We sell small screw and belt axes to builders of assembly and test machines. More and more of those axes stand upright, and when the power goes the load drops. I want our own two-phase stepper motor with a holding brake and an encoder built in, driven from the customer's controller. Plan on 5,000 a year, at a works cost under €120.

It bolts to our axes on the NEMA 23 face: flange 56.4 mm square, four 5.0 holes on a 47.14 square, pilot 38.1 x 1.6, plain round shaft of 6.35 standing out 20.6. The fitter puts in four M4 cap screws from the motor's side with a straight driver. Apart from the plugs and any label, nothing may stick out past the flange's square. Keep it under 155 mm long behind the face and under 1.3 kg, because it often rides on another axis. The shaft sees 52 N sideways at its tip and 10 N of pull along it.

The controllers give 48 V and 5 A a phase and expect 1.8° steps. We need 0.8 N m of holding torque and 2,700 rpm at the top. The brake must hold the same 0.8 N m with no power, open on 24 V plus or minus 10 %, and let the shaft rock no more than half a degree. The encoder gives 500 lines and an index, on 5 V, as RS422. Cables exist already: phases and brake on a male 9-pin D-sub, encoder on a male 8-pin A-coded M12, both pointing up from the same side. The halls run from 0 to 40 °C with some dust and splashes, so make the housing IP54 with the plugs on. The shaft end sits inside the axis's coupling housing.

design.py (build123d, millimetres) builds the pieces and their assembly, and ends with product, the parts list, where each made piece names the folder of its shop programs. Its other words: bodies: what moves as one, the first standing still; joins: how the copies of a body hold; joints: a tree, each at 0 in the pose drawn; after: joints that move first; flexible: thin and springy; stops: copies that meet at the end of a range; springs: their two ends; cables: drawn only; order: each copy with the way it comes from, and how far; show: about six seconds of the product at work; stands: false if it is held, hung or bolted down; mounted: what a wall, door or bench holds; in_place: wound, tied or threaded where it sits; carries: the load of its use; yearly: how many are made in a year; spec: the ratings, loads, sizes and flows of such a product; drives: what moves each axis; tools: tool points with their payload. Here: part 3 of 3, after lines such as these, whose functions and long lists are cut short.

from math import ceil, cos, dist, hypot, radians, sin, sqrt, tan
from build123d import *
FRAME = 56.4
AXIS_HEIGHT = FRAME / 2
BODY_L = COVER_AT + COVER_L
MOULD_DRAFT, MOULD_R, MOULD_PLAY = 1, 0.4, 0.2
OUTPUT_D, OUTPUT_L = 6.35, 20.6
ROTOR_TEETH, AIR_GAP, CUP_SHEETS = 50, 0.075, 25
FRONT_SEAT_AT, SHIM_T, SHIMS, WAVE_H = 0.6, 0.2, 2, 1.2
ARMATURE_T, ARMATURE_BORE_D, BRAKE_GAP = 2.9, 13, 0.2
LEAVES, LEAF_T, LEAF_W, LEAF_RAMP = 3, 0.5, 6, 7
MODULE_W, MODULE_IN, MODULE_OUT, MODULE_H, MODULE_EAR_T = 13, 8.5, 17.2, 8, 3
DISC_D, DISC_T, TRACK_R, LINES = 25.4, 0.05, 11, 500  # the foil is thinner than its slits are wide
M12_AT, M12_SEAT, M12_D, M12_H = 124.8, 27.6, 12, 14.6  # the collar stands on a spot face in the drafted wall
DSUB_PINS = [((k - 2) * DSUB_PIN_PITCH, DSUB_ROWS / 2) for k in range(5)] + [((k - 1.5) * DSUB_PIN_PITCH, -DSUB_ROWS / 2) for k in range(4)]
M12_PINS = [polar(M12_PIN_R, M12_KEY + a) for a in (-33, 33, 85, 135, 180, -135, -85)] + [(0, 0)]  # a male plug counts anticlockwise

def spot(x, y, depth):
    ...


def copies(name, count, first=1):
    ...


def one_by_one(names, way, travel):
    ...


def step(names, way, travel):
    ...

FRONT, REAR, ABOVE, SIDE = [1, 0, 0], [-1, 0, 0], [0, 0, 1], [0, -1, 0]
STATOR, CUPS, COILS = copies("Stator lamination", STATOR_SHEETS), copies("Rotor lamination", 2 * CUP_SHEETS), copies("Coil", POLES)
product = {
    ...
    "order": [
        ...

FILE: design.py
        {"group": "stator", "steps": [
            {"put": STATOR[:1]}, *one_by_one(STATOR[1:], REAR, 2),
            step("Insulator-1", FRONT, 20), step("Insulator-2", REAR, 20),
            {"put": COILS, "in_place": "wound"}, step("@stator board", REAR, 5), step("Phase plug-1", SIDE, 8)]},
        *[{"group": name, "steps": [{"put": sheets[:1]}, *one_by_one(sheets[1:], REAR, 2)]} for name, sheets in (("front cup", CUPS[:CUP_SHEETS]), ("rear cup", CUPS[CUP_SHEETS:]))],
        {"group": "rotor", "steps": [
            {"put": ["Shaft-1"]}, step("Cup key-2", SIDE, 5), step("@rear cup", REAR, 92),
            step("Rotor magnet-1", FRONT, 52), step("Cup key-1", ABOVE, 5), step("@front cup", FRONT, 50),
            step(["Bearing inner ring-1", "Bearing outer ring-1"], FRONT, 32)]},
        {"group": "front", "steps": [{"put": ["Front bell-1"]}, *one_by_one([*copies("Shim", SHIMS), "Wave washer-1"], REAR, 15)]},
        {"group": "brake coil", "steps": [{"put": ["Brake bobbin-1"]}, step("Brake socket-1", FRONT, 4), {"put": ["Brake winding-1"], "in_place": "wound"}]},
        {"group": "brake body", "steps": [
            {"put": ["Brake outer pole-1"]}, step("@brake coil", REAR, 18),
            step("Brake magnet-1", FRONT, 5), step("Brake back plate-1", FRONT, 5),
            step(copies("Pole screw", 3), FRONT, 10), step("Brake inner pole-1", FRONT, 22), step("Brake plug-1", FRONT, 4)]},
        {"group": "brake rotor", "steps": [
            {"put": ["Brake hub-1"]}, step(copies("Leaf spring", LEAVES), FRONT, 5), step(copies("Hub rivet", LEAVES), FRONT, 6),
            step("Brake armature-1", FRONT, 5), step(copies("Armature rivet", LEAVES), REAR, 8)]},
        {"group": "code wheel", "steps": [{"put": ["Code wheel hub-1"]}, step("Code disc-1", REAR, 6)]},
        {"group": "board", "steps": [{"put": ["Line driver board-1"]}, step(["Driver chip-1", "Driver capacitor-1", "Board socket-1"], REAR, 5), step("Optical module-1", FRONT, 5)]},
        {"group": "cover", "steps": [
            {"put": ["End cover-1"]}, step("Plug seal-1", ABOVE, 5),
            step(["Encoder plug shell-1", "Encoder plug insert-1", *copies("Encoder plug pin", len(M12_PINS))], ABOVE, 12)]},
        {"put": ["Rear bell-1"]},
        step(["Bearing inner ring-2", "Bearing outer ring-2"], FRONT, 12),
        step("Snap ring-1", FRONT, 5),
        step(["Lead sleeve-1", "Dowel-1"], REAR, 8),
        step("Plug pad-1", ABOVE, 5),
        step(["Power plug shell-1", "Power plug insert-1", *copies("Power plug pin", len(DSUB_PINS))], ABOVE, 12),
        step(copies("Hexagon post", 2), ABOVE, 15),
        step("@stator", FRONT, 22),
        step("@rotor", FRONT, 115),
        step("@front", FRONT, 35),
        step(copies("Tie screw", 4), FRONT, 52),
        step("@brake body", REAR, 45),
        step(copies("Brake screw", 4), REAR, 26),
        step("Brake shim-1", REAR, 22),
        step("Brake key-1", SIDE, 5),
        step("@brake rotor", REAR, 25),
        step("Hub set screw-1", SIDE, 15),
        {"put": ["Joint seal-1"], "in_place": "opened"},
        step("Brake housing-1", REAR, 48),
        step(copies("Housing screw", 4), REAR, 45),
        step("Dowel-2", REAR, 8),
        step("Encoder base-1", REAR, 14),
        step(copies("Base screw", 2), REAR, 15),
        step("@code wheel", REAR, 8),
        step("Wheel set screw-1", ABOVE, 25),
        {"put": ["@board"], "path": [[0, 0, MODULE_IN - DISC_D / 2 - MOULD_PLAY], [-12, 0, 0]]},
        step(copies("Module screw", 2), REAR, 15),
        step("Encoder cap-1", REAR, 16),
        step(copies("Cap screw", 2), REAR, 15),
        step("Lead plug-1", REAR, 6),
        {"put": ["Joint seal-2"], "in_place": "opened"},
        step("@cover", REAR, 22),
        step(copies("Rear screw", 4), REAR, 40),
        step("Warning label-1", SIDE, 5),
    ],
    "show": [
        {"move": {"brake": BRAKE_GAP}, "seconds": 0.4},
        {"move": {"shaft": 90}, "seconds": 0.7},
        {"move": {"shaft": 180}, "seconds": 0.7},
        {"move": {"shaft": 900}, "seconds": 2},
        {"move": {"shaft": 0}, "seconds": 2},
        {"move": {"brake": 0}, "seconds": 0.4},
    ],
    "carries": [{"on": ["Shaft-1"], "newtons": 52}],
    "stands": False,
    "mounted": ["Front bell-1"],
    "spec": {
        "size": [BODY_L + OUTPUT_L, FRAME, AXIS_HEIGHT + M12_SEAT + M12_H],
        "grams": 1150,
        "volts": 48,
        "ip": 54,  # of the housing, with both plugs mated; the shaft has only its bearing's shields
        "mates": [["Front bell-1", "NEMA 23"]],
        "loads": [{"joint": "shaft", "newton_metres": 0.8}, {"on": "Shaft-1", "newtons": 10, "way": FRONT, "at": spot(0, 0, -OUTPUT_L)}],
    },
}
